**Hand-over note after the visit**

The customer builds unmanned aircraft and sells them to courier and survey crews. They want a folding six-rotor delivery drone that a crew can take from a van, open and fly. They expect to sell 200 a year.

What they need:

- **Parcel:** 6 kg, dropped by radio command. Allow 3 g, so 180 N. Parcels hang on quick links up to 5 mm thick, or on rings of 30 mm bore and 4 mm wire. They are up to 150 mm high and 300 mm wide, and must stand under the aircraft on level ground.
- **Hover:** 27 minutes with the parcel, on no more than 2,950 W.
- **Batteries:** the crews already own packs of 44.4 V and 18 Ah. Each measures 97 × 200 × 100 mm without its handle, weighs 3.5 kg and has a 140 A plug. They must change without tools.
- **Mass:** 20 kg ready to fly, without the parcel.
- **Van:** folded, it goes on a shelf 1,200 × 700 × 700 mm. Opening and folding need no tools, and no motor wiring is unplugged.
- **Pad:** open, with its rotors turning, it stays inside a 2.7 m circle.
- **Camera:** steady, able to look ahead and straight down.
- **Weather:** outdoor use to IP43.

They want parts and labour to stay under €9,000 per aircraft. That figure matters to them more than looks.

The customer runs a machining and assembly shop. It has no autoclave, so it can't cure its own composite mouldings. Two fitters do all the bonding and wiring, and they asked us to keep the number of different parts in the arms low.

The designer's answer:

## What 27 minutes of hover costs

One pack holds 800 Wh. Two packs, used to 83%, give 1,330 Wh, or 27 minutes at 2,950 W. One pack gives about 16 minutes even on the lighter aircraft. Three add 3.5 kg to a mass target that is already tight. I take two.

I size everything for 28.3 kg at take-off, so each rotor lifts 28.3 × 9.81 / 6 = 46 N.

| Propeller | Ideal power, six rotors | Electrical, at 61% overall | Result |
|---|---|---|---|
| 660 mm | 2,060 W | 3,380 W | over the limit |
| **762 mm** | 1,790 W | 2,930 W | holds only if the 61% is reached |
| 813 mm | lower | lower | fits the pad, but needs longer, heavier arms |

With 762 mm propellers on an 825 mm radius, neighbouring discs pass 63 mm apart.

Hover at 2,830 rpm takes about 1.45 N m per motor (492 W at 87% motor efficiency / 296 rad/s). The direct-drive motor gives 2 N m continuously and 3.3 N m at peak. At 4,000 rpm thrust doubles to 92 N and torque to 2.9 N m. I design the arms for 105 N.

## Six arms that must pass each other

The arms can't fold straight down. The middle one reaches 655 mm beyond its hinge, which is only 400 mm above the ground. With upright pins, the front and rear arms would both lie at that height, about 205 mm from the centreline, and collide.

So each hinge pin is rolled about its arm: 18° at the front, 8° in the middle, and 29° at the rear, where it also sits on the other side of the tube. Front and middle arms rise as they swing aft; rear arms drop as they swing forward. Printed clips on the middle and rear arms hold the folded tubes under rubber straps.

The cost aim decides the hinge. Its two halves and sleeve are the same on all six arms. The roll is set as they are bonded and pinned to the tubes, so the shop makes 1,200 sets of one design instead of three designs.

## Locking a fold by hand

A side latch pulls on one edge of the joint. A threaded sleeve pulls all round, so I use an M45 × 1.5 union nut. It draws a cone on the outer half against the inner half. To open, it unscrews and slides outboard, 47 mm in all. A sprung button keeps it tight in flight. A straight pin would stand about 0.3 mm off, a fifth of a turn, and up to there only friction would hold the clamp force. So the button tapers by 10° a side and wedges behind the sleeve without a gap; 0.8 mm of spare travel takes up 0.8 × tan 10° = 0.14 mm. The pin's side play of 0.05 mm in its bore grows, as the pin tilts, to 0.05 + 0.1 × 1.8 / 3.2 = 0.11 mm at the sleeve. The turning tolerances hardly fit in the other 0.03 mm, so the plunger needs less play or more travel. Until then the fitters try the button on each shut joint and change a sleeve that lets it wobble. The sleeve can't push it in. As it unscrews, its own friction acts round the arm and doesn't hold the button out, but the bore does: pressed 1.8 mm above a 3.2 mm guide, the pin bears on it with 1 + 2 × 1.8 / 3.2 = 2.1 times the push, and 2.1 × 0.15 = 0.32 is more than tan 10° = 0.18.

The middle arm is the worst case: 105 N × 0.6 m = 63 N m. About 10 N m of hand torque gives some 1.2 kN of clamp force, with friction taken as 0.15. With a 21.5 mm lever to the edge, that resists tipping up to about 26 N m, though one side of the faces starts to part at about a quarter of this, so also in hover. Hover asks (46 − 10) × 0.6 = 22 N m after the pod's weight. Above 26 N m the sleeve takes the extra pull and the joint gives slightly. This is the weak spot of a hand-tightened fold. Before release, the sleeve, its thread and the cone have to be worked out for 63 N m and for fatigue. A vibration run has to show that the clamp force stays and that a thumb can still press the wedged button in.

The outer tube, 30 × 27, sees 105 × 537 / 912 mm³ = 62 MPa where it leaves the hinge. The inner tube, 40 × 36, sees 34 MPa at the body. Both are stock carbon tubes, which avoids the missing autoclave.

## A body made from plate

A moulded shell would need composite tooling. Instead, two 3 mm laminate decks are screwed to six milled root blocks, which hold the arms and space the decks 54 mm apart. A middle arm brings 74 N m to its block, or 1.3 kN in each deck over their 57 mm spacing. Thin walls close the sides.

The body sits about 69 mm ahead of the rotor centre, and the packs hang under its rear. The hook is 14 mm behind that centre, so dropping 6 kg moves the balance by only 3 mm.

## Dropping a parcel under load

On a radio command, the hook turns on a shaft in line with a standard servo. The parcel hangs directly under the shaft, so the servo works only against friction. At 180 N and a friction coefficient of 0.2, that is 0.2 × 180 × (0.004 + 0.0145) = 0.67 N m. The servo is rated at 0.72 N m on 5 V and stalls at 2.15 N m.

The slot below the hook is 39 × 8 mm. It takes the 38 mm outside diameter of the ring, and the 5 mm link.

## Materials and processes

| Family | Material | Process, and what it asks of the shape |
|---|---|---|
| Decks, walls | phenolic laminate | routed; flat, with rounded inside corners |
| Root blocks, clamps, controller housings, hubs | 6061-T6 | milled; open pockets |
| Hinge halves, sleeves, motor bases and bells, lamp bodies | 6061-T6 | turned, then milled where needed |
| Battery cage | 5052-H32, 2.5 mm | laser cut and bent; bend reliefs |
| Skids | 6061-T6 tube, 22 × 1.5 | bent; one radius of 88 mm |
| Canopy | ASA, 1.5 mm | thermoformed; leaning sides |
| Arm clips, canopy blocks, release housing | PA12 | powder printed; no tooling |
| Blades | PA6-GF30 | injection moulded; 2,400 a year in two hands |
| Cargo hook | 7075-T6 | milled; flat profile |
| Controller floors | 5052-H32, 1.5 mm | cut from sheet; flat |
| Cage bar | 6061-T6 | sawn from round bar; tapped ends |
| Circuit boards | FR4 | etched and assembled; flat outline |
| Motor and hook shafts, bearing spacers | stainless steel 420 and 303 | turned; round steps |
| Skid sockets, foot plates | 6061-T6 | cut and TIG welded; room for the bead |
| Lamp lenses | PC | injection moulded; draft |
| Pads, grommets, straps, blade holders | PET, silicone, EPDM, foam | cut from sheet; one flat outline |

Carbon tubes, stators, magnet rings, wire mesh, bearings, servo, gimbal camera, autopilot, radio, fuses, connectors and screws are bought.

## Wires through a moving joint

Hover draws 2,950 / 44.4 = 66 A, or 11 A per arm. Two supply leads and one signal pair run inside each arm and through a slot in the hinge. Bows in the body pay out as the arm folds, so nothing is unplugged. Each speed controller sits beside its motor, under a finned housing in the rotor's wash.

Full power may draw 210 A, shared by two 140 A plugs. Protection in the packs alone would save parts, but a short in one arm could take down the whole supply. So each arm has its own 40 A fuse on the distribution board, above its 35 A peak (210 / 6). It must be quicker than the packs' protection. Their boards may switch off before a fuse melts, so a shorted arm on the crews' packs is to be tested, and so is landing on five rotors.

## Building and servicing it

1. Bond and pin each arm in its jig, then fit its motor, controller and lamp.
2. Fit the distribution board to the lower deck, then screw on the arms.
3. Add skids, cage, release unit and walls, and close the upper deck.
4. Fit avionics, camera, canopy and packs. Test motor order before fitting propellers.

The motor plug draws out through the tube's tip once the lamp is off. Windows in the upper deck reach the board's plugs and fuses. Two thumb screws free the bar behind the packs.

## Against the brief

| Target | Verdict |
|---|---|
| 6 kg, 180 N at the hook | to be tested: hook and shaft hold by calculation, at about 125 and 65 MPa, but the printed housing, its inserts and the cage need a pull test |
| Parcel 150 × 300 mm under the aircraft | met: 68 mm is left between the hook's seat and a 150 mm parcel, and about 400 mm between the skids at its top |
| 27 minutes at 2,950 W | to be tested; it needs 61% overall efficiency |
| Customer's packs, no tools | met for the packs' bodies: 2 × 97 = 194 mm in a cage 196 mm wide inside, with thumb screws and plugs worked by hand. The handles' place is assumed and must be checked on a crew's pack |
| 20 kg without parcel | **missed**: about 22.3 kg estimated, mostly from pods and hinges; to be weighed. Arms and body must lose 2.3 kg between them, plus the weight of the holder switches and their leads, and their strength be worked out again |
| Shelf 1,200 × 700 × 700 mm | to be tested; about 920 × 585 × 575 mm estimated |
| Folding by hand, motor wiring connected | to be tested: the wiring stays connected and the satellite antenna unscrews by hand, but 10 N m on a 49 mm sleeve asks for a very firm grip; if crews can't reach it, the sleeve must get wider |
| 2.7 m circle | met: 2,412 mm |
| Camera ahead and down | met: tilts from 25° up to 90° down; steadiness to be tested |
| IP43 | to be tested: the canopy has a gasket and the controllers have grommets. The 4 keeps out anything of 1 mm or more, so the 11 mm holes in the motor bases lie under wire mesh with 0.5 mm openings, the rotor runs 24 − 23.3 = 0.7 mm above that mesh, and the bells' vents are 45.4 − 44.5 = 0.9 mm high. Water still reaches the windings, which rely on their varnish, so the motors need a rain test, together with the servo and the camera. They also need a cooling test, for these vents have less than half the area of 2 mm ones. The nose and tail walls can leave gaps of up to 1.5 mm beside the root blocks, which sealant must close |
| €9,000 | not costed; served by the shared hinge, stock tubes and plate body. Parts and the fitters' hours have to be priced before release |
| Few different arm parts | no number set: all six arms share one hinge, motor and controller, but need three lengths of each tube, two root blocks and four clips |

Also to be tested are fold stiffness at full thrust, blade life at 4,000 rpm, and thrust reserve on nearly empty packs. The foam blade holders must be slid to 363 mm from the motor and turned down before flight, which depends on the crew's checklist. That misses the need: a switch at each holder must block arming while one is still on its blades, which costs another pair of leads through each hinge. The switch's seat on the tube, its seal and the room in the hinge's slot have to be worked out.

## Open points

The model below doesn't show these changes yet.

- No release without them: holder switches, sealant at the nose and tail walls.
- Needed before series parts are ordered: lighter arms and body, lock plungers with less play or more travel.

design.py (build123d, millimetres) builds the pieces and their assembly, and ends with product, the parts list, where each made piece names the folder of its shop programs. Its other words: bodies: what moves as one, the first standing still; joins: how the copies of a body hold; joints: a tree, each at 0 in the pose drawn; stops: copies that meet at the end of a range; cables: drawn only; order: each copy with the way it comes from, and how far; show: about six seconds of the product at work; limbs: a latch, tab or flap that bends as part of its piece; yearly: how many are made in a year; spec: the ratings, loads, sizes and flows of such a product; drives: what moves each axis; tools: tool points with their payload; balances: it walks, flies, swims or balances. Part 1 of 4:

FILE: design.py
"""Folding six-rotor delivery drone. The nose points to -y, the left side to +x."""

import functools
import math
from collections import namedtuple

from build123d import *


# ---------------------------------------------------------------- layout
MOTOR_CIRCLE = 825  # radius
ARM_Z = 400
HALF_WIDTH = 132
# Left arms. bearing: of the motor from the centre; heading: of the tube; hinge: from the motor;
# roll: of the hinge pin about the tube; fold: its swing; clip: where the folded tube is held, from the hinge.
Arm = namedtuple("Arm", "bearing heading hinge roll fold clip")
ARMS = {
    "front": Arm(-60, -56, 418, 18, 146, 230),
    "middle": Arm(0, 12, 600, 8, 94, 343),
    "rear": Arm(60, 62.5, 500, 209, 151, 342),
}
SIDES = {"left": 1, "right": -1}
ANTICLOCKWISE = [("front", "right"), ("middle", "left"), ("rear", "right")]
PITCH = {2.5: 0.45, 3: 0.5, 4: 0.7, 5: 0.8}
CLEAR = {2.5: 2.9, 3: 3.4, 4: 4.5}
BOND = 0.2  # glue gap on a diameter

# ---------------------------------------------------------------- tubes and root blocks
INNER_D, INNER_BORE = 40, 36
OUTER_D, OUTER_BORE = 30, 27
TUBE_TIP = 36  # the outer tube ends this far past the motor
BLOCK, BLOCK_L, BLOCK_RING, BLOCK_STOP, BLOCK_BACK_BORE = 54, 48, 11, 3, 34
BLOCK_WINDOW, BLOCK_WINDOW_R = 42, 6.5
BLOCK_SCREW_Y, BLOCK_TAP = 21, 9.5
BLOCK_SETBACK = 6  # the middle block stands back behind its slanted face
CROSS_PIN_D = 3
DOWEL_L, DOWEL_DEPTH, DOWEL_HOLE = 8, 5.2, 3.1  # two pins aim each block on the lower deck

# ---------------------------------------------------------------- fold hinge, x = 0 at its split
# The sleeve is a union nut: it screws on to the root and draws the barrel's cone after it, which clamps the split faces.
THREAD_D, THREAD_PITCH, THREAD_FROM, THREAD_TO, THREAD_RELIEF_D = 45, 1.5, -12, -3, 42.8  # M45 x 1.5
NOSE_D, FLANGE_D, FLANGE_L, ROOT_END = 43, 45.6, 3.5, -18
CABLE_SLOT, CABLE_SLOT_Y, CABLE_SLOT_EDGE = (22, 11), -4, 0.6
SPIGOT_END, SPIGOT_BORE, SPIGOT_FLOOR, SPIGOT_PIN_X = -54, 31, -17, -40
COLLAR_L, BARREL_D, BARREL_L = 5.5, 36, 63
BARREL_WEB, SOCKET_FLOOR, SOCKET_STEP_D, BARREL_PIN_X = 14.5, 22, 26, 46
PIVOT_Y, PIVOT_D, PIVOT_L, PIVOT_HOLE, KNUCKLE_R = 14.5, 6, 24, 5.98, 6
LUG_W, FORK_GAP, FORK_W, FORK_FLAT = 14, 14.2, 22, 3.5
FORK_DEPTH, FORK_FROM, FORK_CORNER = 10, 1.5, 3.5
RELIEF_ANGLE, RELIEF_GAP, RAMP_GAP = 29, 7.4, 3.8  # flats beside the lug and a ramp behind the fork, which make room for the fold
BUSH_D, BUSH_L = 8, 6
SLEEVE_D, SLEEVE_FROM, SLEEVE_END, SLEEVE_TAPER, SLEEVE_TIP_D, SLEEVE_TRAVEL = 49, -14, 26, 6, 43, 47
SLEEVE_BORE, SLEEVE_RELIEF, SLEEVE_RELIEF_D, SLEEVE_LIP_D, SLEEVE_LIP_END, SLEEVE_GLAND_D = 43.4, (-2, 1), 45.3, 36.2, 10.5, 37.6
ORING_BORE, ORING_CORD, ORING_X, ORING_GROOVE_D, ORING_GROOVE_W = 33, 2.5, 59.5, 33.4, 3.2  # the open sleeve parks on this ring, and its lip stops at it
LOCK_D, LOCK_L, LOCK_HOLE, LOCK_SINK = 5.08, 12, 5, 0.5  # a press-in plunger is sold up to 0.1 over its H7 hole
LOCK_PIN_D, LOCK_STROKE, LOCK_GAP, LOCK_TAPER = 3.8, 3.2, 0.01, 10  # the sprung button wedges behind the shut sleeve; it is drawn just clear, with 0.8 of its travel to spare
FLUTES, FLUTE_D, FLUTE_DEPTH, FLUTE_FROM = 16, 8, 0.9, -5

# ---------------------------------------------------------------- arm clips and blade holders
CLIP_COLLAR_D, CLIP_FROM, CLIP_L = 44.4, -21, {"middle": 48, "rear": 64}
CLIP_BORE, CLIP_D, CLIP_W, CLIP_LUG_R, CLIP_PEG_D, CLIP_PEG_HEAD = 30.6, 39, 11, 4, 3.5, 5
CLIP_HORN_R = 1  # the cradle's round tips lead the folded tube in
STRAP_T, STRAP_W, STRAP_BORE, STRAP_TAB = 4, 4, 29.4, (8.5, 5)
STRAP_SWING, STRAP_BACK = 130, -172  # open; and how far it goes inward, off its peg, while the cradle is empty
STRAP_PEEL_Y, STRAP_PEEL = -2, 30  # where the strap bends, and how far, as its eye is lifted off the peg
HOLDER_T, HOLDER_W, HOLDER_TOP, HOLDER_BOTTOM = 12, 88, 84, -46
HOLDER_WINDOW, HOLDER_WINDOW_Z, HOLDER_GRIP, HOLDER_THROAT = (76, 22), 67.5, 29.4, 16
HOLDER_AT = [266, 288, 212, 318, 330, 318]  # from each motor; they are pushed on by hand

# ---------------------------------------------------------------- pod, z = 0 on the tube's axis, x = 0 under the motor
CLAMP_W, CLAMP_GAP, CLAMP_SCREW_X, CLAMP_SCREW_Y = 50, 0.5, 15, 20.5
CAP_R, CAP_EAR, CAP_FLAT, SADDLE_TOP = 19.5, 13, 19, 18
WAIST_W, WAIST_L, WAIST_R = 36, 19, 3.5
MOTOR_CLAMP, ESC_CLAMP_L, ESC_CLAMP_X = (-31, 22), 42, -101
PILOT_H, PILOT_BORE, PILOT_PLAY, LEAD_SLOT = 2.8, 17.6, 0.1, (24, 12)
POST_PLAY, SHAFT_OVER, BELL_PRESS = 0.06, 0.004, 0.02  # on diameters; the shaft is k5
SPACER_BORE, SPACER_SHORT = 17.8, 0.15
MOTOR_D, BASE_TOP, SHOULDER_D, STACK_FROM, STACK_TO = 92, 23, 62, 27, 42
POST_D, POST_HOLE_D, POST_HOLE_R, BASE_TAP = 58, 14, 20, 10.5
BASE_WINDOW_D, BASE_WINDOW_R, BASE_WINDOWS, LEAD_NOTCH = 11, 38, 16, 13
MESH_D, MESH_T, POST_ROOF = 91, 0.3, 1  # mesh over the base's windows, and a roof over the post's holes, keep every opening under 1 mm
BEARING_BORE, BEARING_D, BEARING_W, BEARING_RING_D = 10, 22, 6, 13.8  # 6900
LIP_D, LOWER_BEARING_Z, UPPER_BEARING_Z = 18.5, 22, 34.5
STATOR_D, SLOTS, MAGNETS, AIR_GAP, YOKE_BORE, YOKE_FROM = 81, 36, 40, 0.5, 88, 24
BELL_SEAT, BELL_TOP, BELL_ROOF, BELL_SPIGOT, BELL_RIM_BORE = 44.5, 51, 49, 42.5, 84
BELL_BOSS_D, BELL_BOSS_Z, BELL_NECK_D = 31, 43.5, 13
VENTS, VENT_W, VENT_TOP = 18, 8, 45.4
SHAFT_HEAD_D, SHAFT_HEAD_H, SHAFT_FILLET, SHAFT_END, CIRCLIP_GROOVE, CIRCLIP_SLOT = 14, 2, 0.6, 19.8, 9.6, 1.1
HUB_L, HUB_W, HUB_FLOOR, HUB_BLOCK_L, HUB_BLOCK_TOP, HUB_TOP = 84, 27, 65, 32, 73, 78
HUB_PCD, HUB_BORE, HUB_SINK, HUB_SINK_D, HUB_EDGE, BLADE_PIVOT = 23, 10, 2.5, 8, 0.6, 30
HUB_DIMPLE_D, HUB_DIMPLE_DEPTH, HUB_DIMPLES = 9, 1.5, [(-10, 63), (0, 67), (10, 63)]  # y and z in each flank
WASHER_T, BLADE_BOLT_D, BLADE_BOLT_L, BLADE_BOLT_PLAY, BLADE_TOE = 1, 6, 16, 0.03, 3
BLADE_ORING, BLADE_GROOVE, BLADE_GROOVE_DEPTH, BLADE_PLAY = (17, 2), (16.6, 22), 1.5, 0.1  # the ring presses the root's rim flat against the plate
BLADE_SEAT, BLADE_BOLT_Z = HUB_FLOOR + BLADE_PLAY, HUB_TOP - BLADE_BOLT_L
BLADE_Z = (BLADE_SEAT + HUB_BLOCK_TOP) / 2
BLADE_ROOT_R, BLADE_ROOT_T, BLADE_BOSS_D, BLADE_RIM_BORE, BLADE_BORE = 12.5, 4.5, 12, 17, 6.2
BLADE_POCKET_R = 0.6  # in the corners between boss and rim
BLADE_FLUSH_R = 16  # the neck thickens toward the root, and within this radius runs flush into the rim's faces
# From the pivot: span, chord, thickness, pitch angle, drop of the chord's middle, fullness of the section.
BLADE_ROWS = [(6, 20, 6.6, 0, 0, 1), (16, 23, 5.5, 0, 0, 1), (30, 29, 4.5, 9, 0, 0.6), (50, 41, 4.2, 17, 0, 0.2), (75, 50, 4.2, 19, 0, 0), (105, 52, 4.2, 18, 0, 0),
              (145, 48, 4, 14, 1, 0), (195, 40, 3.4, 11, 2, 0), (250, 32, 2.8, 9, 3, 0), (305, 25, 2.2, 8, 4, 0), (335, 21, 1.9, 7, 5, 0), (351, 17, 1.7, 7, 5, 0)]
BLADE_EDGE, BLADE_CAMBER = 0.8, 0.03  # thickness of the trailing edge; camber as a share of the chord
ESC_X, ESC_FLOOR_T, ESC_TOP, ESC_R = (-143, -49), 1.5, 40, 5
ESC_WALL, ESC_CEILING, ESC_BOSS_R, ESC_TAP, ESC_LID_TAP, ESC_BOARD_TAP = 2.5, 32.5, 4, 9, 6, 4.8
FIN_FROM, FIN_PITCH, FIN_GAP, FIN_COUNT, FIN_ROOT = -139.5, 4.6, 3, 9, 35
ESC_GROOVES, ESC_GROOVE_W, ESC_GROOVE_Z = (-86, -72), 8, 36
ESC_SIDE_SCREW, ESC_SIDE_SCREW_Z = 21, 23  # from the clamp's middle
ESC_LID_SCREW, ESC_BOARD_SCREWS = (-55, 19), (-56, -94.5)
ESC_PAD_T, BOARD_T = 0.5, 1.6
SEAL_T, PHASE_SEAL_T, SEAL_OVER = 2, 3, 0.7  # the grommets are cut so much over their openings
PHASE_SLOT, PHASE_SLOT_X, PHASE_RING = (22, 10), -44, 2.4  # the motor's plug and leads go into the tube here
MOTOR_PLUG, MOTOR_PLUG_R, MOTOR_PLUG_X, MOTOR_PLUG_Z = (21, 8, 15), 3, 2, 5  # each half of the MR60 pair, which is mated at the tube's open end
PLUG_COLLAR_D, PLUG_COLLAR_T, PLUG_COLLAR_NOTCH = 27.6, 10, (13, 8)
SUPPLY_D, SIGNAL_D, PHASE_D, LAMP_WIRE_D = 3.5, 2, 2.6, 1.2  # leads, over the insulation
SEAL_SUPPLY, SEAL_SIGNAL, SEAL_LAMP, SEAL_PHASES = (-104.5, 2.9), -100, -109.5, -94.5  # where they pass the controller's floor
SUPPLY_PADS, PHASE_PADS, SIGNAL_PADS, LAMP_PADS, LEAD_PITCH = (-104.5, 3.6), (-65, 9), (-114, 0), (-114, 8), 2
LAMP_D, LAMP_FROM, LAMP_TO, LAMP_SPIGOT_D, LAMP_SPIGOT_TO, LAMP_SCREW_X = 35.5, 23, 40, 30, 43, 30
LAMP_RECESS_D, LAMP_RECESS_Z, LAMP_HOLE, LAMP_BOARD_D = 26, 41, 12, 25.6
LENS_D, LENS_WALL, LENS_SKIRT, LENS_L, LENS_TIP_D, LENS_TAB = 34, 1.8, 9, 15, 24, (16, 29, 8)
LENS_FILLET, LENS_CORE_CORNER, LENS_RIB = LENS_WALL / 2, 1.3, 1.1  # in the corners between its walls; the rib between dome and hood

# ---------------------------------------------------------------- body
DECK_T, WALL_T, WALL_INSET, TAB_L, SLOT_OVER, SLOT_W = 3, 2, 3.5, 14, 2.5, 2.3
LOWER_DECK_Z, UPPER_DECK_Z = ARM_Z - BLOCK / 2 - DECK_T, ARM_Z + BLOCK / 2
DECK_TOP = UPPER_DECK_Z + DECK_T
UPPER_WINDOWS = [(0, -69, 130, 90), (0, 25, 110, 70)]  # x, y, width, length: over the plugs and over the fuses
GASKET, NOSE_NOTCH_PLAY = 2.5, 0.4
CANOPY_Z, CANOPY_GAP, CANOPY_WALL, CANOPY_FILLET = 427.5, 3.5, 1.5, 4
CANOPY_TOP, CANOPY_TOP_Y, CANOPY_ARC, CANOPY_PANEL, CANOPY_BEVEL = 63, -85, 760, 92, 20
CANOPY_LEAN, CANOPY_SKIRT, CANOPY_CORNER_LEAN, CANOPY_TAIL, CANOPY_TAIL_SLOPE = 7, 5, 27, 16, 27
RECESS_Y, RECESS_DEPTH, RECESS_W, RECESS_SLOPE, RECESS_DRAFT = -22, 11, 72, 4, 40
CANOPY_SCREW_Z, CANOPY_SCREWS_Y, CANOPY_HOLE = 436, (-190, 78), 4
CANOPY_BLOCK, CANOPY_BLOCK_SCREW, CANOPY_WASHER_T, CANOPY_WASHER_SQUEEZE = (12, 12, 11), -1.5, 1, 0.15
MAST, MAST_H, MAST_HOLE, MAST_SINK = (100, -140), 60, 15, 6.9  # the antenna unscrews for transport
MAST_ACROSS, MAST_COLLAR_D, MAST_COLLAR_H = 10, 17.5, 10
MAST_PLUG_D, MAST_PLUG_PITCH, MAST_PLUG_L = 8, 1, 7  # M8 x 1, four poles
STUBS, STUB_D, STUB_L = [(70, -110), (70, -185)], 10, 40  # radio antennas under the body
SMA_D, SMA_PITCH, SMA_L, SMA_HOLE = 6.35, 0.706, 8, 6.5  # 1/4-36 UNS
ANTENNA_FOOT, ANTENNA_D, ANTENNA_H = (38, 4), 18, 48
PDB, PDB_Y, PDB_HOLES, PDB_STANDOFF = (110, 130), -20, (98, 118), 10
FUSES = [(x, 8) for x in (-35, -21, -7, 7, 21, 35)]  # one for each arm, under the upper deck's rear window
OUTLET_X, OUTLET_Y, INLET_X, INLET_Y, INLET_HOLE = (11, 32), -25, 18, 54, 4.8  # plugs on the front edge and the sides; solder holes for the pack sockets' leads
PDB_PLUGS, PULSE_SETBACK = {"radio": (-32, -11), "pulses": (-16, -11), "autopilot": (1, -11), "backup": (17, -11), "servo": (34, -10)}, 24  # signal sockets
AUTOPILOT, RADIO, PAD_T = (0, -170, 45, 95), (-51, -180, 50, 76), 3  # x, y, width, length
RECEIVER, RECEIVER_D, RECEIVER_H = (-96, 106), 40, 14  # 315 from the mast, for the heading
SOCKET_X, SOCKET_CUT, SOCKET_SCREWS, SOCKET_PITCH, PACK_LEAD_D = 46, (28, 14), 37, 15, 6.5  # AS150U panel sockets
BUTTON_HOLE, GROMMET_HOLE, GROMMET_SEAT, GROMMET_LEAD_D, SERVO_LEAD, CAMERA_LEAD_Z = 12.2, 12.2, 20, 3, (68, -22), 13

# ---------------------------------------------------------------- skids
SKID_D, SKID_WALL, SKID_BEND, SKID_TRACK, SKID_LEAN, SKID_SPLAY = 22, 1.5, 88, 532, 21, 34  # the track keeps the rear sockets' weld beads clear of the foot screws
SKID_REAR, SKID_FRONT, SKID_KNEE = 345, -292, (-415, 130)  # y of the corners; the knee's height in the loop's plane
FOOT_T, FOOT_Z = 5, LOWER_DECK_Z - 5
SOCKET_D, SOCKET_BORE, SOCKET_L, SOCKET_BOLT, SKID_SHORT = 28.6, 22.2, 46, 33, 11  # 1 1/8 x 1/8 tube: as welded it is stronger than the skid
FRONT_FOOT = [(56, -243), (85, -285), (112, -274), (150, -274), (150, -228), (136, -196), (104, -204)]
REAR_FOOT = [(78, -9), (100, -9), (100, 50), (151, 68), (151, 124), (100, 143), (78, 143), (59, 100), (78, 66)]

# ---------------------------------------------------------------- battery cage and cargo release
CAGE_W, CAGE_Y, CAGE_Z, CAGE_T, CAGE_FLANGE, CAGE_LIP = 201, (-13.5, 202), 253, 2.5, 22.5, (170, 20)
CAGE_SCREWS_Y, CAGE_BAR, CAGE_BAR_D, TRUSS_WEB = (20, 50), (193.8, 310), 8, 12
PACK, PACK_GAP, BUFFER, BUFFER_RAMP = (97, 200, 100), 0.6, (15, 80, 12.7), (12, 4)  # 12S packs
HANDLE, HANDLE_T, HANDLE_Z = (84, 30), 8, 25
RELEASE_W, RELEASE_Y, RELEASE_Z, RELEASE_WALL, RELEASE_R = 90, (-8, 76), 209, 2.5, 5
HOOK_Z, HOOK_Y, HOOK_T, HOOK_HUB, HOOK_THROAT, HOOK_R, HOOK_EDGE, HOOK_TIP, HOOK_SWING = 232.5, 14, 6, 6.5, 14.5, 19.5, 1.5, 150, 100
HOOK_SHAFT_PLAY, HOOK_COLLAR, HOOK_SPAN = 0.04, (14, 4.8), 27
SPLINE_TEETH, SPLINE_ROOT_D, SPLINE_PLAY, SPLINE_SEAT, SPLINE_CHIP_ROOM, SPLINE_SCREW = 25, 5.35, 0.05, 4, 2, 2.1
LINK_SLOT, LINK_LEAD_IN, LINK_RIB, HOOK_SIDE_PLAY = (39, 8), 1.5, (2.5, 13), 0.5  # for quick links to 5 thick and rings to 30 x 4
LINK_ROOF = 1.5  # the front guide's roof ends where it is this thick
HOOK_SHAFT_D, RELEASE_RING, RELEASE_BUSH_D, SERVO_Y, SERVO_NOTCH_Y = 8, (22, 3), 10.2, 43, 58
RELEASE_SCREWS = [(x, y) for x in (-38.5, 38.5) for y in (-1.5, 69.5)]

# ---------------------------------------------------------------- nose camera
GIMBAL_Y, GIMBAL_PLATE, GIMBAL_PLATE_Y, GIMBAL_HOLE, DAMPER_XY, DAMPER_H = -337, 68, (-370, -250), 35, 25, 11
GIMBAL_SCREWS = [(x, y) for x in (-24, 24) for y in (-270, -257)]
CAMERA_Z, CAMERA, CAMERA_Y = 387, (38, 40, 36), -341
PAN_ARM_Z = (417.5, 421)  # the arm swings between the camera and the dampers' stubs

UP = (Align.CENTER, Align.CENTER, Align.MIN)
DOWN = (Align.CENTER, Align.CENTER, Align.MAX)
sin, cos, tan = (lambda a, f=f: f(math.radians(a)) for f in (math.sin, math.cos, math.tan))


# ================================================================ places
def pod_frame(kind, side="left"):
    """On the tube's axis under the motor; x runs outward."""
    arm, s = ARMS[kind], SIDES[side]
    return Pos(s * MOTOR_CIRCLE * cos(arm.bearing), MOTOR_CIRCLE * sin(arm.bearing), ARM_Z) * Rot(0, 0, 90 + s * (arm.heading - 90))


def hinge_roll(kind, side):
    return 90 + SIDES[side] * (ARMS[kind].roll - 90)


def hinge_frame(kind, side="left"):
    """At the split; the pin stands along z, on the +y side."""
    return pod_frame(kind, side) * Pos(-ARMS[kind].hinge, 0, 0) * Rot(hinge_roll(kind, side), 0, 0)


def root_distance(kind):
    """From the motor to the face of the root block, which ends on the body's side."""
    arm = ARMS[kind]
    corner = 0 if kind == "middle" else BLOCK / 2 * abs(sin(arm.heading))
    return (MOTOR_CIRCLE * cos(arm.bearing) - HALF_WIDTH + corner) / cos(arm.heading)


def block_frame(kind, side="left"):
    frame = pod_frame(kind, side) * Pos(-root_distance(kind) - BLOCK_SETBACK * (kind == "middle"), 0, 0)
    return frame * Rot(180 if (kind, side) == ("middle", "right") else 0, 0, 0)


def point(frame, x=0, y=0, z=0):
    return (frame * Pos(x, y, z)).position


def way(frame, x=0, y=0, z=0):
    return point(frame, x, y, z) - frame.position


def plan(p):
    return (p.X, p.Y)


def both(points):
    return [(s * x, y) for x, y in points for s in (1, -1)]


BLOCK_SCREWS = [(x, y) for x in (-BLOCK_RING / 2, BLOCK_RING / 2 - BLOCK_L) for y in (-BLOCK_SCREW_Y, BLOCK_SCREW_Y)]
BLOCK_DOWELS = (-BLOCK_RING / 2, BLOCK_RING / 2 - BLOCK_L)
CLAMP_SCREWS = [(x, y) for x in (-CLAMP_SCREW_X, CLAMP_SCREW_X) for y in (-CLAMP_SCREW_Y, CLAMP_SCREW_Y)]
HUB_SCREWS = [(HUB_PCD / 2 * cos(a), HUB_PCD / 2 * sin(a)) for a in range(45, 360, 90)]
CORNERS = [plan(point(block_frame(kind), 0, y)) for kind in ("front", "rear") for y in (-BLOCK / 2, BLOCK / 2)]
OUTLINE = CORNERS + [(-x, y) for x, y in CORNERS[::-1]]
NOSE_Y, TAIL_Y = CORNERS[0][1], CORNERS[3][1]
DECK_SCREWS = {kind: [plan(point(block_frame(kind), x, y)) for x, y in BLOCK_SCREWS] for kind in ARMS}
DECK_DOWELS = both([plan(point(block_frame(kind), x)) for kind in ARMS for x in BLOCK_DOWELS])
FOOT_SCREWS = {"front": [DECK_SCREWS["front"][i] for i in (0, 2, 3)], "rear": [DECK_SCREWS["rear"][i] for i in (2, 3)]}
SHARED_SCREW = DECK_SCREWS["rear"][1]  # through cage, foot plate and deck
COVERED_SCREWS = {"front": DECK_SCREWS["front"][1], "rear": DECK_SCREWS["rear"][0]}  # their heads lie in holes of the foot plates
CAGE_SCREWS = [(SHARED_SCREW[0], y) for y in CAGE_SCREWS_Y]
PDB_SCREWS = both([(PDB_HOLES[0] / 2, PDB_Y + s * PDB_HOLES[1] / 2) for s in (-1, 1)])
CANOPY_FACE = CANOPY_GAP - (CANOPY_SCREW_Z - CANOPY_Z) * tan(CANOPY_LEAN)  # outside of the canopy at its screws, from the deck's edge
CANOPY_BLOCK_IN = CANOPY_BLOCK[0] / 2 + 0.5
CANOPY_BLOCKS = [Pos(s * (HALF_WIDTH - CANOPY_BLOCK_IN), y, DECK_TOP) * Rot(0, 0, 90 - 90 * s) for y in CANOPY_SCREWS_Y for s in (1, -1)] + [Pos(0, TAIL_Y - CANOPY_BLOCK_IN, DECK_TOP) * Rot(0, 0, 90)]
DAMPERS = both([(DAMPER_XY, GIMBAL_Y + s * DAMPER_XY) for s in (-1, 1)])


def block_edge(kind, flank, axis, value):
    """Where a flank of a left root block crosses the line x (axis 0) or y (axis 1) = value."""
    start, along = plan(point(block_frame(kind), 0, flank * BLOCK / 2)), plan(way(block_frame(kind), 1))
    return start[1 - axis] + (value - start[axis]) * along[1 - axis] / along[axis]


def wall_span(first, second):
    """The room between two root blocks for a side wall, as middle and length."""
    faces = [HALF_WIDTH - WALL_INSET + s * WALL_T / 2 for s in (-1, 1)]
    start, end = max(block_edge(first, 1, 0, x) for x in faces), min(block_edge(second, -1, 0, x) for x in faces)
    return (start + end) / 2, math.floor(end - start - 0.6)


def end_wall_length(kind, flank, y):
    return math.floor(2 * min(block_edge(kind, flank, 1, y + s * WALL_T / 2) for s in (-1, 1)) - 0.6)


WALL_LENGTH = {"front": wall_span("front", "middle")[1], "rear": wall_span("middle", "rear")[1],
               "nose": end_wall_length("front", -1, NOSE_Y + WALL_INSET), "tail": end_wall_length("rear", 1, TAIL_Y - WALL_INSET)}
WALL_PLACES = {"front": [Pos(s * (HALF_WIDTH - WALL_INSET), wall_span("front", "middle")[0], ARM_Z) * Rot(0, 0, 90 * s) for s in (1, -1)],
               "rear": [Pos(s * (HALF_WIDTH - WALL_INSET), wall_span("middle", "rear")[0], ARM_Z) * Rot(0, 0, 90 * s) for s in (1, -1)],
               "nose": [Pos(0, NOSE_Y + WALL_INSET, ARM_Z)], "tail": [Pos(0, TAIL_Y - WALL_INSET, ARM_Z) * Rot(0, 0, 180)]}
WALL_TABS = {name: [s * round(0.33 * length) for s in (-1, 1)] for name, length in WALL_LENGTH.items()}
STAND = Rot(90, 0, 0) * Pos(0, 0, -WALL_T / 2)  # a wall is drawn lying; its upper face looks outward


def skid_frame(side):
    """The loop's plane: x aft, y up along the lean."""
    s = SIDES[side]
    return Location(Plane((s * SKID_TRACK / 2, 0, SKID_D / 2), x_dir=(0, 1, 0), z_dir=(cos(SKID_LEAN), 0, s * sin(SKID_LEAN))))


SKID_RISE = (FOOT_Z - SKID_D / 2) / cos(SKID_LEAN)
LEG_TOPS = {"front": (SKID_KNEE[0] + (SKID_RISE - SKID_KNEE[1]) * tan(SKID_SPLAY), SKID_RISE), "rear": (SKID_REAR - SKID_RISE * tan(SKID_SPLAY), SKID_RISE)}
LEG_WAYS = {"front": (-sin(SKID_SPLAY), -cos(SKID_SPLAY)), "rear": (sin(SKID_SPLAY), -cos(SKID_SPLAY))}


def on_leg(end, distance):
    return tuple(p + distance * w for p, w in zip(LEG_TOPS[end], LEG_WAYS[end]))


def socket_frame(end, side):
    """Where a leg's axis meets the foot plate: z down the leg, x outward along the cross bolt."""
    loop = skid_frame(side)
    return Location(Plane(point(loop, *LEG_TOPS[end]), x_dir=way(loop, z=SIDES[side]), z_dir=way(loop, *LEG_WAYS[end])))


def seat_frame(guest):
    """Where a folded left tube lies, seen from the hinge of the arm that holds it: x the way it comes from, z toward its own hinge."""
    arm, host = ARMS[guest], "rear" if guest == "middle" else "middle"
    folded = hinge_frame(guest) * Pos(0, PIVOT_Y, 0) * Rot(0, 0, arm.fold) * Pos(arm.clip, -PIVOT_Y, 0)
    seen = clip_frame(host).inverse() * folded
    return Location(Plane(seen.position, x_dir=way(seen, y=-1), z_dir=way(seen, -1)))


def clip_frame(kind, side="left"):
    return pod_frame(kind, side) * Pos(-ARMS[kind].hinge, 0, 0)


def strap_frame(guest, side):
    """Beside the cradle, toward the guest's hinge."""
    seat = seat_frame(guest)
    middle, x, y = (Vector(v.X, SIDES[side] * v.Y, v.Z) for v in (point(seat, z=(CLIP_W + STRAP_T) / 2), way(seat, 1), way(seat, y=1)))
    return clip_frame("rear" if guest == "middle" else "middle", side) * Location(Plane(middle, x_dir=x, z_dir=x.cross(y))) * Pos(0, 0, -STRAP_T / 2)


# ================================================================ features
def drilled(d, depth):
    Cylinder(d / 2, depth, align=DOWN, mode=Mode.SUBTRACT)


def drill_depth(m, depth):
    return depth + 1.6 * PITCH[m]


def tapped(m, depth):
    drilled(m, depth)
    drilled(m - PITCH[m], drill_depth(m, depth))


def turned(profile, axis=Axis.Z, mode=Mode.ADD):
    """Revolves (radius, place along the axis) points."""
    spots = [(r, 0, h) if axis == Axis.Z else (h, 0, r) for r, h in profile]
    revolve(Face(Wire.make_polygon(spots)), axis, mode=mode)


def slab(x, y, z, mode=Mode.ADD):
    add(Solid.make_box(x[1] - x[0], y[1] - y[0], z[1] - z[0], Plane((x[0], y[0], z[0]))), mode=mode)


def rounded(points, radius):
    with BuildSketch() as shape:
        Polygon(*points, align=None)
        fillet(shape.vertices(), radius)
    return shape.sketch if shape.sketch.faces()[0].normal_at().Z > 0 else Sketch([-shape.sketch.faces()[0]])


# ================================================================ body
def root_block(skew):
    with BuildPart() as block:
        slab((-BLOCK_L, 2 * BLOCK_SETBACK if skew else 0), (-BLOCK / 2, BLOCK / 2), (-BLOCK / 2, BLOCK / 2))
        face = Plane((BLOCK_SETBACK if skew else 0, 0, 0), x_dir=(0, 0, 1), z_dir=(cos(skew), -sin(skew), 0))
        if skew:
            split(bisect_by=face, keep=Keep.BOTTOM)
        bore = (INNER_D + BOND) / 2
        mouth = [(bore, -0.5), (bore + 0.5, 0), (bore + 0.5, 2 * BLOCK_SETBACK), (0, 2 * BLOCK_SETBACK)]
        turned([(0, -BLOCK_L), (BLOCK_BACK_BORE / 2, -BLOCK_L), (BLOCK_BACK_BORE / 2, BLOCK_STOP - BLOCK_L), (bore, BLOCK_STOP - BLOCK_L), *mouth], Axis.X, Mode.SUBTRACT)
        with BuildSketch(Plane.XZ):  # lightening window
            with Locations((-BLOCK_L / 2, 0)):
                RectangleRounded(BLOCK_L - 2 * BLOCK_RING, BLOCK_WINDOW, BLOCK_WINDOW_R)
        extrude(amount=BLOCK, both=True, mode=Mode.SUBTRACT)
        with Locations(*[Rot(turn, 0, 0) * Pos(x, y, BLOCK / 2) for turn in (0, 180) for x, y in BLOCK_SCREWS]):
            tapped(4, BLOCK_TAP)
        with Locations((-BLOCK_L / 2, 0, BLOCK / 2)):
            drilled(CROSS_PIN_D, BLOCK)
        with Locations(*[Rot(turn, 0, 0) * Pos(x, 0, BLOCK / 2) for turn in ((0, 180) if skew else (180,)) for x in BLOCK_DOWELS]):
            drilled(CROSS_PIN_D, DOWEL_DEPTH)
    return block.part


def make_corner_block():
    return root_block(0)


def make_middle_block():
    return root_block(ARMS["middle"].heading)


def deck_sketch():
    with BuildSketch() as deck:
        add(rounded(OUTLINE, 3))
        with Locations(*both([p for spots in DECK_SCREWS.values() for p in spots])):
            Circle(CLEAR[4] / 2, mode=Mode.SUBTRACT)
        with Locations(*[Pos(0, 0, -ARM_Z) * place * Pos(x, 0) for name, places in WALL_PLACES.items() for place in places for x in WALL_TABS[name]]):
            SlotOverall(TAB_L + 2 * SLOT_OVER, SLOT_W, mode=Mode.SUBTRACT)
    return deck.sketch


def make_lower_deck():
    with BuildPart() as deck:
        extrude(deck_sketch(), DECK_T)
        with Locations(*[(x, y, DECK_T) for x, y in both(CAGE_SCREWS)]):
            drilled(CLEAR[4], DECK_T)
        with Locations(*[(x, y, DECK_T) for x, y in PDB_SCREWS]):
            drilled(CLEAR[3], DECK_T)
        with Locations(*[(x, y, DECK_T) for x, y in DECK_DOWELS]):
            drilled(DOWEL_HOLE, DECK_T)
        with Locations(*[(x, y, DECK_T) for x, y in STUBS]):
            drilled(SMA_HOLE, DECK_T)
        with Locations((*SERVO_LEAD, DECK_T)):
            drilled(GROMMET_HOLE, DECK_T)
        with Locations(Pos(*SERVO_LEAD, 0) * Rot(180, 0, 0)):
            drilled(GROMMET_SEAT, DECK_T - WALL_T)
    return deck.part


def make_upper_deck():
    with BuildPart() as deck:
        extrude(deck_sketch(), DECK_T)
        with BuildSketch():
            for x, y, width, length in UPPER_WINDOWS:
                with Locations((x, y)):
                    RectangleRounded(width, length, 12)
        extrude(amount=DECK_T, mode=Mode.SUBTRACT)
        with Locations(*[(x, y, DECK_T) for x, y in GIMBAL_SCREWS + [plan(point(place, CANOPY_BLOCK_SCREW)) for place in CANOPY_BLOCKS]]):
            drilled(CLEAR[3], DECK_T)
        with Locations(Pos(*MAST, 0) * Rot(180, 0, 0)):
            CounterSinkHole(CLEAR[3] / 2, MAST_SINK / 2, DECK_T, 90)
    return deck.part


def wall(name):
    """A wall that stands between the decks on four tabs."""
    with BuildPart() as plate:
        with BuildSketch() as flat:
            Rectangle(WALL_LENGTH[name], BLOCK - 0.2)
            with Locations(*[(x, 0) for x in WALL_TABS[name]]):
                Rectangle(TAB_L, BLOCK + 2 * DECK_T - 1)
            fillet(flat.vertices().filter_by(lambda v: abs(v.Y) < BLOCK / 2 and abs(v.X) < WALL_LENGTH[name] / 2 - 0.1), 1.1)
            chamfer(flat.vertices().filter_by(lambda v: abs(v.Y) > BLOCK / 2 + DECK_T - 1), 1)
            if name == "nose":
                with Locations((0, BLOCK / 2)):
                    RectangleRounded(GIMBAL_PLATE + 2 * NOSE_NOTCH_PLAY, 2 * (DECK_T + NOSE_NOTCH_PLAY), 1.1, mode=Mode.SUBTRACT)
                with Locations((0, CAMERA_LEAD_Z)):
                    Circle(GROMMET_HOLE / 2, mode=Mode.SUBTRACT)  # camera lead
            if name == "tail":
                Circle(BUTTON_HOLE / 2, mode=Mode.SUBTRACT)
                for x in (-SOCKET_X, SOCKET_X):
                    with Locations((x, 0)):
                        RectangleRounded(SOCKET_CUT[0] + 0.4, SOCKET_CUT[1] + 0.4, 2, mode=Mode.SUBTRACT)
                        with Locations((-SOCKET_SCREWS / 2, 0), (SOCKET_SCREWS / 2, 0)):
                            Circle(CLEAR[3] / 2, mode=Mode.SUBTRACT)
        extrude(amount=WALL_T)
    return plate.part


def make_front_side_wall():
    return wall("front")


def make_rear_side_wall():
    return wall("rear")


def make_nose_wall():
    return wall("nose")


def make_tail_wall():
    return wall("tail")


def crown_height(y):
    return CANOPY_TOP - CANOPY_ARC + math.sqrt(CANOPY_ARC**2 - (y - CANOPY_TOP_Y) ** 2)


@functools.cache
def canopy_body(inset, below=0):
    """The faceted form, inset from the outer skin and run on below the rim."""

    def facet(edge, height, lean):
        (x0, y0), (x1, y1) = OUTLINE[edge], OUTLINE[(edge + 1) % len(OUTLINE)]
        out = Vector(y1 - y0, x0 - x1).normalized()
        normal = out * cos(lean) + Vector(0, 0, sin(lean))
        return Plane(Vector(x0, y0, height) + out * (CANOPY_GAP - height * tan(CANOPY_LEAN)) - normal * inset, z_dir=normal)

    with BuildPart() as form:
        top, edge = CANOPY_TOP - inset, CANOPY_PANEL - inset * tan(CANOPY_BEVEL / 2)
        drop = top - (2 * HALF_WIDTH - edge) * tan(CANOPY_BEVEL)
        section = Face(Wire.make_polygon([(x, CANOPY_TOP_Y, z) for x, z in [(-edge, top), (edge, top), (2 * HALF_WIDTH, drop), (2 * HALF_WIDTH, -100), (-2 * HALF_WIDTH, -100), (-2 * HALF_WIDTH, drop)]]))
        arc_axis = Axis((0, CANOPY_TOP_Y, CANOPY_TOP - CANOPY_ARC), (1, 0, 0))
        revolve(section.rotate(arc_axis, -25), arc_axis, 50)
        split(bisect_by=Plane.XY.offset(-below), keep=Keep.TOP)
        facets = [facet(k, 0, CANOPY_LEAN) for k in range(len(OUTLINE))] + [facet(k, CANOPY_SKIRT, CANOPY_CORNER_LEAN) for k in (0, 6)] + [facet(3, CANOPY_TAIL, 90 - CANOPY_TAIL_SLOPE)]
        for plane in facets:
            split(bisect_by=plane, keep=Keep.BOTTOM)
        fillet(form.edges().filter_by(lambda e: e.center().Z > 0.1 - below), CANOPY_FILLET - inset)
        floor = Plane((0, RECESS_Y, crown_height(RECESS_Y) - RECESS_DEPTH), x_dir=(1, 0, 0), z_dir=(0, sin(RECESS_SLOPE), cos(RECESS_SLOPE))).offset(-inset)
        grow = inset * tan(45 - RECESS_DRAFT / 2)
        with BuildPart(mode=Mode.SUBTRACT) as recess:
            for rise in (0, 20):
                with BuildSketch(floor.offset(rise)):
                    with Locations((0, 100)):
                        Rectangle(RECESS_W + 2 * (grow + rise * tan(RECESS_DRAFT)), 200 + 2 * (grow + rise * tan(RECESS_DRAFT)))
            loft(ruled=True)
            fillet(recess.edges().filter_by(lambda e: floor.to_local_coords(e.center()).Z < 19), CANOPY_FILLET + inset)
    return form.part


CANOPY_SCREWS = [place * Pos(CANOPY_BLOCK_IN + CANOPY_FACE, 0, CANOPY_SCREW_Z - DECK_TOP) * Rot(0, 90 - CANOPY_LEAN, 0) for place in CANOPY_BLOCKS]


def make_canopy():
    with BuildPart() as canopy:
        add(canopy_body(0))
        add(canopy_body(CANOPY_WALL, 1), mode=Mode.SUBTRACT)
        with Locations(*[Pos(0, 0, -CANOPY_Z) * place * Pos(0, 0, 1) for place in CANOPY_SCREWS]):
            drilled(CANOPY_HOLE, 4)
        with Locations((*MAST, CANOPY_TOP)):
            drilled(MAST_HOLE, 30)
    return canopy.part


CANOPY_INSERT = Pos(CANOPY_BLOCK_IN + CANOPY_FACE, 0, CANOPY_SCREW_Z - DECK_TOP) * Rot(0, 90 - CANOPY_LEAN, 0) * Pos(0, 0, -CANOPY_WALL)


def make_canopy_block():
    with BuildPart() as block:
        length, width, height = CANOPY_BLOCK
        slab((-length / 2, length), (-width / 2, width / 2), (0, height))
        split(bisect_by=Plane(CANOPY_INSERT), keep=Keep.BOTTOM)
        with Locations(CANOPY_INSERT):
            drilled(4, 5)
        with Locations((CANOPY_BLOCK_SCREW, 0, height)):
            drilled(2.4, height)
    return block.part


def make_canopy_gasket():  # round the upper deck's edge, where the canopy's rim squeezes it
    with BuildPart() as gasket:
        with BuildSketch():
            edge = rounded(OUTLINE, 3)
            offset(edge, GASKET)
            add(edge, mode=Mode.SUBTRACT)
        extrude(amount=DECK_T)
    return gasket.part


def make_gimbal_plate():
    with BuildPart() as plate:
        with BuildSketch():
            with Locations((0, sum(GIMBAL_PLATE_Y) / 2)):
                RectangleRounded(GIMBAL_PLATE, GIMBAL_PLATE_Y[1] - GIMBAL_PLATE_Y[0], 4)
            with Locations((0, GIMBAL_Y - 20)):
                SlotCenterToCenter(40, GIMBAL_HOLE, rotation=90, mode=Mode.SUBTRACT)
            with Locations((0, GIMBAL_Y + 16)):  # the pan arm passes here at assembly
                RectangleRounded(16, 56, 3, mode=Mode.SUBTRACT)
            with Locations(*DAMPERS):
                Circle(3, mode=Mode.SUBTRACT)
            with Locations(*GIMBAL_SCREWS):
                Circle(CLEAR[3] / 2, mode=Mode.SUBTRACT)
        extrude(amount=DECK_T)
    return plate.part


def pad(width, length, thickness):
    with BuildPart() as sheet:
        with BuildSketch():
            RectangleRounded(width, length, 3)
        extrude(amount=thickness)
    return sheet.part


def make_avionics_pad():
    return pad(40, 60, PAD_T)


def make_mast_collar():  # squeezed in the canopy's hole, it steadies the mast and keeps rain out
    return ring(MAST_ACROSS, MAST_COLLAR_D, 0, MAST_COLLAR_H)


def make_pack_pad():  # a slippery rail under a pack
    return pad(22, 170, PAD_T)


def make_distribution_board():
    with BuildPart() as board:
        add(pad(*PDB, BOARD_T))
        with Locations(*[(x, y - PDB_Y, BOARD_T) for x, y in PDB_SCREWS]):
            drilled(3.2, BOARD_T)
        with Locations((INLET_X, INLET_Y, BOARD_T), (-INLET_X, INLET_Y, BOARD_T)), GridLocations(SOCKET_PITCH, 0, 2, 1):
            drilled(INLET_HOLE, BOARD_T)
    return board.part


# ================================================================ skids, cage and release
SKID_PATH = [on_leg("front", SKID_SHORT), SKID_KNEE, (SKID_FRONT, 0), (SKID_REAR, 0), on_leg("rear", SKID_SHORT)]


def make_skid():
    with BuildPart() as skid:
        with BuildLine() as path:
            FilletPolyline(*SKID_PATH, radius=SKID_BEND)
        with BuildSketch(Plane((*SKID_PATH[0], 0), x_dir=(0, 0, 1), z_dir=(*LEG_WAYS["front"], 0))):
            Circle(SKID_D / 2)
            Circle(SKID_D / 2 - SKID_WALL, mode=Mode.SUBTRACT)
        sweep(path=path.wire())
        with Locations(*[(*on_leg(end, SOCKET_BOLT), SKID_D) for end in LEG_TOPS]):
            drilled(CLEAR[4], 2 * SKID_D)
    return skid.part


def socket_mitre(end):
    """The foot plate's underside, as a left socket sees it."""
    return way(socket_frame(end, "left").inverse(), z=-1)


def skid_socket(end):
    with BuildPart() as socket:
        turned([(SOCKET_BORE / 2, -SOCKET_D), (SOCKET_D / 2, -SOCKET_D), (SOCKET_D / 2, SOCKET_L), (SOCKET_BORE / 2, SOCKET_L)])
        split(bisect_by=Plane((0, 0, 0), z_dir=socket_mitre(end)), keep=Keep.TOP)
        with Locations(Pos(SOCKET_D, 0, SOCKET_BOLT) * Rot(0, 90, 0)):
            drilled(CLEAR[4], 2 * SOCKET_D)
    return socket.part


def make_skid_socket_a():  # front left and rear right
    return skid_socket("front")


def make_skid_socket_b():  # rear left and front right
    return skid_socket("rear")


def foot_holes(end):
    """Diameter and place of each hole in a left foot plate."""
    screws = FOOT_SCREWS[end] + ([SHARED_SCREW, *CAGE_SCREWS] if end == "rear" else [])
    vent = [(6, plan(socket_frame(end, "left").position))] if end == "rear" else []
    return [(5, p) for p in screws] + [(9, COVERED_SCREWS[end])] + vent


def foot_plate(end, outline):
    with BuildPart() as plate:
        extrude(rounded(outline, 6), FOOT_T)
        for d, spot in foot_holes(end):
            with Locations((*spot, FOOT_T)):
                drilled(d, FOOT_T)
    return plate.part


def make_front_foot_plate():
    return foot_plate("front", FRONT_FOOT)


def make_rear_foot_plate():
    return foot_plate("rear", REAR_FOOT)


CAGE_H = FOOT_Z - CAGE_Z


def truss_windows():
    """Triangles in a side of the cage, as (y, height) corners."""
    low, high, step = 15, CAGE_H - 15, (CAGE_Y[1] - CAGE_Y[0] - 22) / 4
    y, half = [CAGE_Y[0] + 8 + k * step for k in range(5)], TRUSS_WEB / 2 + 1
    return [[(y[0], low + 14), (y[1] - half - 3, high), (y[0], high)], [(y[0] + half, low), (y[2] - half, low), (y[1], high - 8)], [(y[2], low + 8), (y[3] - half, high), (y[1] + half, high)],
            [(y[2] + half, low), (y[4] - half, low), (y[3], high - 8)], [(y[4] - 2, low + 18), (y[4] - 2, high), (y[3] + half + 3, high)]]


CAGE_FLOOR_WINDOWS = [(x, 142, 38, 86) for x in (-28, 28)]  # x, y, width, length
CAGE_KEY_HOLE = 9  # for the driver, under each flange screw
CAGE_SCREW_HOLE, CAGE_RELIEF, CAGE_LIP_CORNER = 5, 6, 14
CAGE_RELIEF_ENDS = both([((CAGE_LIP[0] + CAGE_RELIEF) / 2, CAGE_Y[0] + 3 * CAGE_T)])  # round, for the payload hangs beside them


def cage_side_openings():
    with BuildSketch() as openings:
        for corners in truss_windows():
            add(rounded(corners, 3))
        with Locations((CAGE_BAR[0], CAGE_BAR[1] - CAGE_Z)):
            Circle(CLEAR[4] / 2)
    return openings.sketch


def cage_floor_openings():
    with BuildSketch() as openings:
        for x, y, width, length in CAGE_FLOOR_WINDOWS:
            with Locations((x, y)):
                RectangleRounded(width, length, 8)
        with Locations(*both([SHARED_SCREW, *CAGE_SCREWS])):
            Circle(CAGE_KEY_HOLE / 2)
        with Locations(*RELEASE_SCREWS):
            Circle(CLEAR[3] / 2)
    return openings.sketch


def make_battery_cage():
    side, t = CAGE_W / 2, CAGE_T
    with BuildPart() as cage:
        with BuildSketch(Plane.XZ.offset(-CAGE_Y[1])):
            with Locations((0, CAGE_H / 2)):
                RectangleRounded(CAGE_W, CAGE_H, 2 * t)
                RectangleRounded(CAGE_W - 2 * t, CAGE_H - 2 * t, t, mode=Mode.SUBTRACT)
            with Locations((0, CAGE_H)):
                Rectangle(CAGE_W - 2 * CAGE_FLANGE, 4 * t, mode=Mode.SUBTRACT)
        extrude(amount=CAGE_Y[1] - CAGE_Y[0])
        slab((-CAGE_LIP[0] / 2 - CAGE_RELIEF, CAGE_LIP[0] / 2 + CAGE_RELIEF), (CAGE_Y[0], CAGE_Y[0] + 3 * t), (0, t), Mode.SUBTRACT)  # bend reliefs
        with Locations(*[(x, y, t) for x, y in CAGE_RELIEF_ENDS]):
            drilled(CAGE_RELIEF, t)
        with BuildSketch(Plane.YZ) as lip:  # stop for the packs
            with Locations((CAGE_Y[0] + 20, 20)):
                RectangleRounded(40, 40, 2 * t)
                RectangleRounded(40 - 2 * t, 40 - 2 * t, t, mode=Mode.SUBTRACT)
            with Locations((CAGE_Y[0], 0)):
                Rectangle(3 * t, CAGE_LIP[1], align=(Align.MIN, Align.MIN), mode=Mode.INTERSECT)
        extrude(amount=CAGE_LIP[0] / 2, both=True)
        chamfer(cage.edges().filter_by(Axis.Y).filter_by_position(Axis.Z, CAGE_LIP[1] - 0.1, CAGE_LIP[1] + 0.1), CAGE_LIP_CORNER)  # room for the punch that bends the sides
        extrude(Plane.YZ * cage_side_openings(), side, both=True, mode=Mode.SUBTRACT)
        extrude(cage_floor_openings(), t, mode=Mode.SUBTRACT)
        with Locations(*[(x, y, CAGE_H) for x, y in both([SHARED_SCREW, *CAGE_SCREWS])]):
            drilled(CAGE_SCREW_HOLE, t)
    return cage.part


CAGE_BAR_L, CAGE_BAR_TAP = CAGE_W - 2 * CAGE_T, 10


def make_cage_bar():  # shuts the packs in
    with BuildPart() as bar:
        Cylinder(CAGE_BAR_D / 2, CAGE_BAR_L)
        with Locations(*[Rot(turn, 0, 0) * Pos(0, 0, CAGE_BAR_L / 2) for turn in (0, 180)]):
            tapped(4, CAGE_BAR_TAP)
    return bar.part


SERVO_CASE, SERVO_AXIS, SERVO_EARS, SERVO_HOLES, SERVO_UP, SERVO_DOWN, SERVO_SPLINE = (40.4, 20), 10.1, (54.5, 2.5), (49.5, 10), 10, 26.7, (5.9, 11.6, 15.4)
SERVO_MID = SERVO_AXIS - SERVO_CASE[0] / 2
SERVO_SCREWS = [(SERVO_MID + i * SERVO_HOLES[0] / 2, j * SERVO_HOLES[1] / 2) for i in (-1, 1) for j in (-1, 1)]
SERVO = Pos(0, SERVO_Y, HOOK_Z) * Rot(90, 0, 0)
HOOK = Pos(0, HOOK_Y, HOOK_Z) * Rot(90, 0, 0)
BUSH_FACES = (RELEASE_Y[0] + RELEASE_WALL, RELEASE_Y[0] + RELEASE_WALL + HOOK_SPAN)  # the flanges of the two bushes face each other

def make_release_housing():
    front, back = RELEASE_Y
    with BuildPart() as housing:
        with BuildSketch(Plane.XY.offset(RELEASE_Z)):
            with Locations((0, (front + back) / 2)):
                RectangleRounded(RELEASE_W, back - front, RELEASE_R)
        extrude(amount=CAGE_Z - RELEASE_Z)
        chamfer(housing.edges().group_by(Axis.Z)[0], 2)
        with BuildSketch(Plane.XY.offset(RELEASE_Z + RELEASE_WALL)):
            with Locations((0, (front + back) / 2)):
                RectangleRounded(RELEASE_W - 2 * RELEASE_WALL, back - front - 2 * RELEASE_WALL, RELEASE_R - RELEASE_WALL)
            with Locations(*RELEASE_SCREWS):
                RectangleRounded(10, 10, 3, mode=Mode.SUBTRACT)
        extrude(amount=CAGE_Z, mode=Mode.SUBTRACT)
        inside = (RELEASE_WALL / 2 - RELEASE_W / 2, RELEASE_W / 2 - RELEASE_WALL / 2)
        slab(inside, (BUSH_FACES[1], BUSH_FACES[1] + 4.5), (RELEASE_Z + 1, CAGE_Z))  # rear bearing wall
        slab(inside, (SERVO_Y - SERVO_EARS[1] - 7, SERVO_Y - SERVO_EARS[1]), (RELEASE_Z + 1, CAGE_Z))  # servo wall
        slab((SERVO_MID - SERVO_CASE[0] / 2 - 0.3, SERVO_AXIS + 0.3), (BUSH_FACES[1] + 5, SERVO_Y), (HOOK_Z - SERVO_CASE[1] / 2 - 0.3, CAGE_Z), Mode.SUBTRACT)
        with Locations(Pos(0, front, HOOK_Z) * Rot(90, 0, 0)):
            Cone(RELEASE_RING[0] / 2, RELEASE_RING[0] / 2 - 1, RELEASE_RING[1], align=UP)
            with Locations((0, 0, RELEASE_RING[1])):
                drilled(RELEASE_BUSH_D, 38)
        with Locations(*[SERVO * Pos(x, y, SERVO_EARS[1]) * Rot(180, 0, 0) for x, y in SERVO_SCREWS]):
            drilled(2.3, 7)
        with Locations(*[Pos(x, back, HOOK_Z + y) * Rot(-90, 0, 0) for x, y in SERVO_SCREWS]):
            drilled(7, 13)  # for the driver
        with Locations(*[(x, y, CAGE_Z) for x, y in RELEASE_SCREWS]):
            drilled(4, 8)
        slab((RELEASE_W / 2 - RELEASE_WALL, RELEASE_W / 2), (SERVO_NOTCH_Y - 2.5, SERVO_NOTCH_Y + 2.5), (CAGE_Z - 5, CAGE_Z), Mode.SUBTRACT)  # for the servo's lead
        for y in ((BUSH_FACES[0], HOOK_Y - HOOK_T / 2 - HOOK_SIDE_PLAY), (HOOK_Y + HOOK_T / 2 + HOOK_SIDE_PLAY, BUSH_FACES[1])):
            half = LINK_SLOT[1] / 2 + LINK_RIB[0]  # guides that lead the link under the shaft, and strip it off as the hook opens
            slab((-half, half), y, (RELEASE_Z + RELEASE_WALL, RELEASE_Z + RELEASE_WALL + LINK_RIB[1]))
        with BuildSketch(Plane.XY.offset(RELEASE_Z)):  # the load's link comes in here
            with Locations((0, HOOK_Y)):
                Rectangle(LINK_SLOT[1] + 2 * LINK_LEAD_IN, LINK_SLOT[0] + 2 * LINK_LEAD_IN)
        extrude(amount=LINK_LEAD_IN, taper=45, mode=Mode.SUBTRACT)
        radius, guide_top = LINK_SLOT[0] / 2, RELEASE_Z + RELEASE_WALL + LINK_RIB[1]
        centre = HOOK_Z - HOOK_HUB - radius
        with BuildSketch(Plane.YZ):
            with Locations((HOOK_Y, centre)):
                Circle(radius)
                Rectangle(math.sqrt(radius**2 - (guide_top - LINK_ROOF - centre) ** 2), radius, align=(Align.MAX, Align.MIN))
        extrude(amount=LINK_SLOT[1] / 2, both=True, mode=Mode.SUBTRACT)
    return housing.part


def make_cargo_hook():
    middle, half = (HOOK_THROAT + HOOK_R) / 2, (HOOK_R - HOOK_THROAT) / 2
    throat = (HOOK_HUB + HOOK_THROAT) / 2
    with BuildPart() as hook:
        with BuildSketch(Plane.XY.offset(-HOOK_T / 2)) as flat:
            Circle(HOOK_R)
            Polygon((0, 0), *[(3 * HOOK_R * cos(a), 3 * HOOK_R * sin(a)) for a in (-HOOK_TIP, -90, 0, 20)], align=None, mode=Mode.INTERSECT)
            Circle(HOOK_HUB)
            SlotArc(Edge.make_circle(throat, start_angle=160, end_angle=325), HOOK_THROAT - HOOK_HUB, mode=Mode.SUBTRACT)
            with Locations((middle * cos(HOOK_TIP), -middle * sin(HOOK_TIP))):
                Circle(half)
            fillet(flat.vertices().filter_by(lambda v: v.Y > 1 and v.X > 1), 2.5)
        extrude(amount=HOOK_T)
        fillet(hook.edges().filter_by(Plane.XY), HOOK_EDGE)
        Cylinder(HOOK_SHAFT_D / 2, HOOK_T, mode=Mode.SUBTRACT)
        with Locations(Pos(0, HOOK_HUB, 0) * Rot(-90, 0, 0)):
            drilled(CROSS_PIN_D, 2 * HOOK_HUB)
    return hook.part


HOOK_SHAFT = (HOOK_Y - SERVO_Y + SERVO_SPLINE[1] + 0.3, HOOK_Y - RELEASE_Y[0] + 1)  # its ends, from the hook toward the nose


SPLINE_SCREW_PLACE = Pos(0, 0, HOOK_SHAFT[0] + SPLINE_SCREW) * Rot(-90, 0, 0)


def servo_spline(play=0):
    """The 25-tooth spline of a standard servo."""
    with BuildSketch() as spline:
        corners = [((d + play) / 2, (k + share) * 360 / SPLINE_TEETH) for k in range(SPLINE_TEETH) for d, share in ((SERVO_SPLINE[0], 0), (SPLINE_ROOT_D, 0.5))]
        Polygon(*[(-r * sin(a), r * cos(a)) for r, a in corners], align=None)
    return spline.sketch


def make_hook_shaft():  # its collar is broached for the servo's spline
    r, (back, front), bore = (HOOK_SHAFT_D - HOOK_SHAFT_PLAY) / 2, HOOK_SHAFT, (SPLINE_ROOT_D + SPLINE_PLAY) / 2
    collar, shoulder, floor = HOOK_COLLAR[0] / 2, back + HOOK_COLLAR[1], back + SPLINE_SEAT + SPLINE_CHIP_ROOM
    with BuildPart() as shaft:
        turned([(0, floor), (bore, floor), (bore, back), (collar, back), (collar, shoulder), (r, shoulder), (r, front - 0.5), (r - 0.5, front), (0, front)])
        extrude(Plane.XY.offset(back) * servo_spline(SPLINE_PLAY / 2), SPLINE_SEAT, dir=(0, 0, 1), mode=Mode.SUBTRACT)
        with Locations(Pos(0, HOOK_SHAFT_D, 0) * Rot(-90, 0, 0)):
            drilled(CROSS_PIN_D, 2 * HOOK_SHAFT_D)
        with Locations(SPLINE_SCREW_PLACE * Pos(0, 0, collar)):
            drilled(2.5, collar)
    return shaft.part


# ================================================================ hinge
def knuckle(width):
    """The round end of lug or fork, which stands over the split."""
    with BuildPart(mode=Mode.PRIVATE) as end:
        with Locations((0, PIVOT_Y, 0)):
            Cylinder(KNUCKLE_R, width)
        Cylinder(NOSE_D / 2, NOSE_D, rotation=(0, 90, 0), mode=Mode.INTERSECT)
    return end.part


def cable_slot(length):
    """Its mouth at the split is chamfered, for the leads bend over it."""
    with BuildPart(mode=Mode.PRIVATE) as slot:
        for over, depth, taper in ((0, length, 0), (2 * CABLE_SLOT_EDGE, math.copysign(CABLE_SLOT_EDGE, length), 45)):
            with BuildSketch(Plane.YZ):
                with Locations((CABLE_SLOT_Y, 0)):
                    SlotOverall(CABLE_SLOT[0] + over, CABLE_SLOT[1] + over)
            extrude(amount=abs(depth), dir=(math.copysign(1, depth), 0, 0), taper=taper)
    return slot.part


def pin_flats():
    with BuildSketch(Plane.YZ) as flats:
        with Locations(*[(PIVOT_Y - KNUCKLE_R + 9, s * (FORK_W / 2 + 10)) for s in (1, -1)]):
            RectangleRounded(20, 20, 2.2)
    return flats.sketch


def fork_gap():
    with BuildSketch(Plane.YZ.offset(KNUCKLE_R)) as gap:
        with Locations((FORK_FROM, 0)):
            RectangleRounded(NOSE_D / 2 + 2 * FORK_CORNER, FORK_GAP, FORK_CORNER, align=(Align.MIN, Align.CENTER))
    return gap.sketch


def slope(angle, gap):
    """A plane that passes the pivot at a distance, on the side toward the axis."""
    return Plane((gap * sin(angle), PIVOT_Y - gap * cos(angle), 0), x_dir=(cos(angle), sin(angle), 0), z_dir=(-sin(angle), cos(angle), 0))


RELIEF, RAMP = slope(RELIEF_ANGLE, RELIEF_GAP), slope(-RELIEF_ANGLE, RAMP_GAP)
FLANGE_X, CONE_END = ROOT_END + FLANGE_L, COLLAR_L + (NOSE_D - BARREL_D) / 2
LOCK_EDGE = (SLEEVE_GLAND_D + 1 - BARREL_D) / 2 + LOCK_SINK  # height of the sleeve's inner edge over the button's body
LOCK_X = SLEEVE_END + LOCK_GAP + LOCK_PIN_D / 2 - LOCK_EDGE * tan(LOCK_TAPER)
LOCK = Pos(LOCK_X, 0, LOCK_SINK - BARREL_D / 2) * Rot(180, 0, 0)
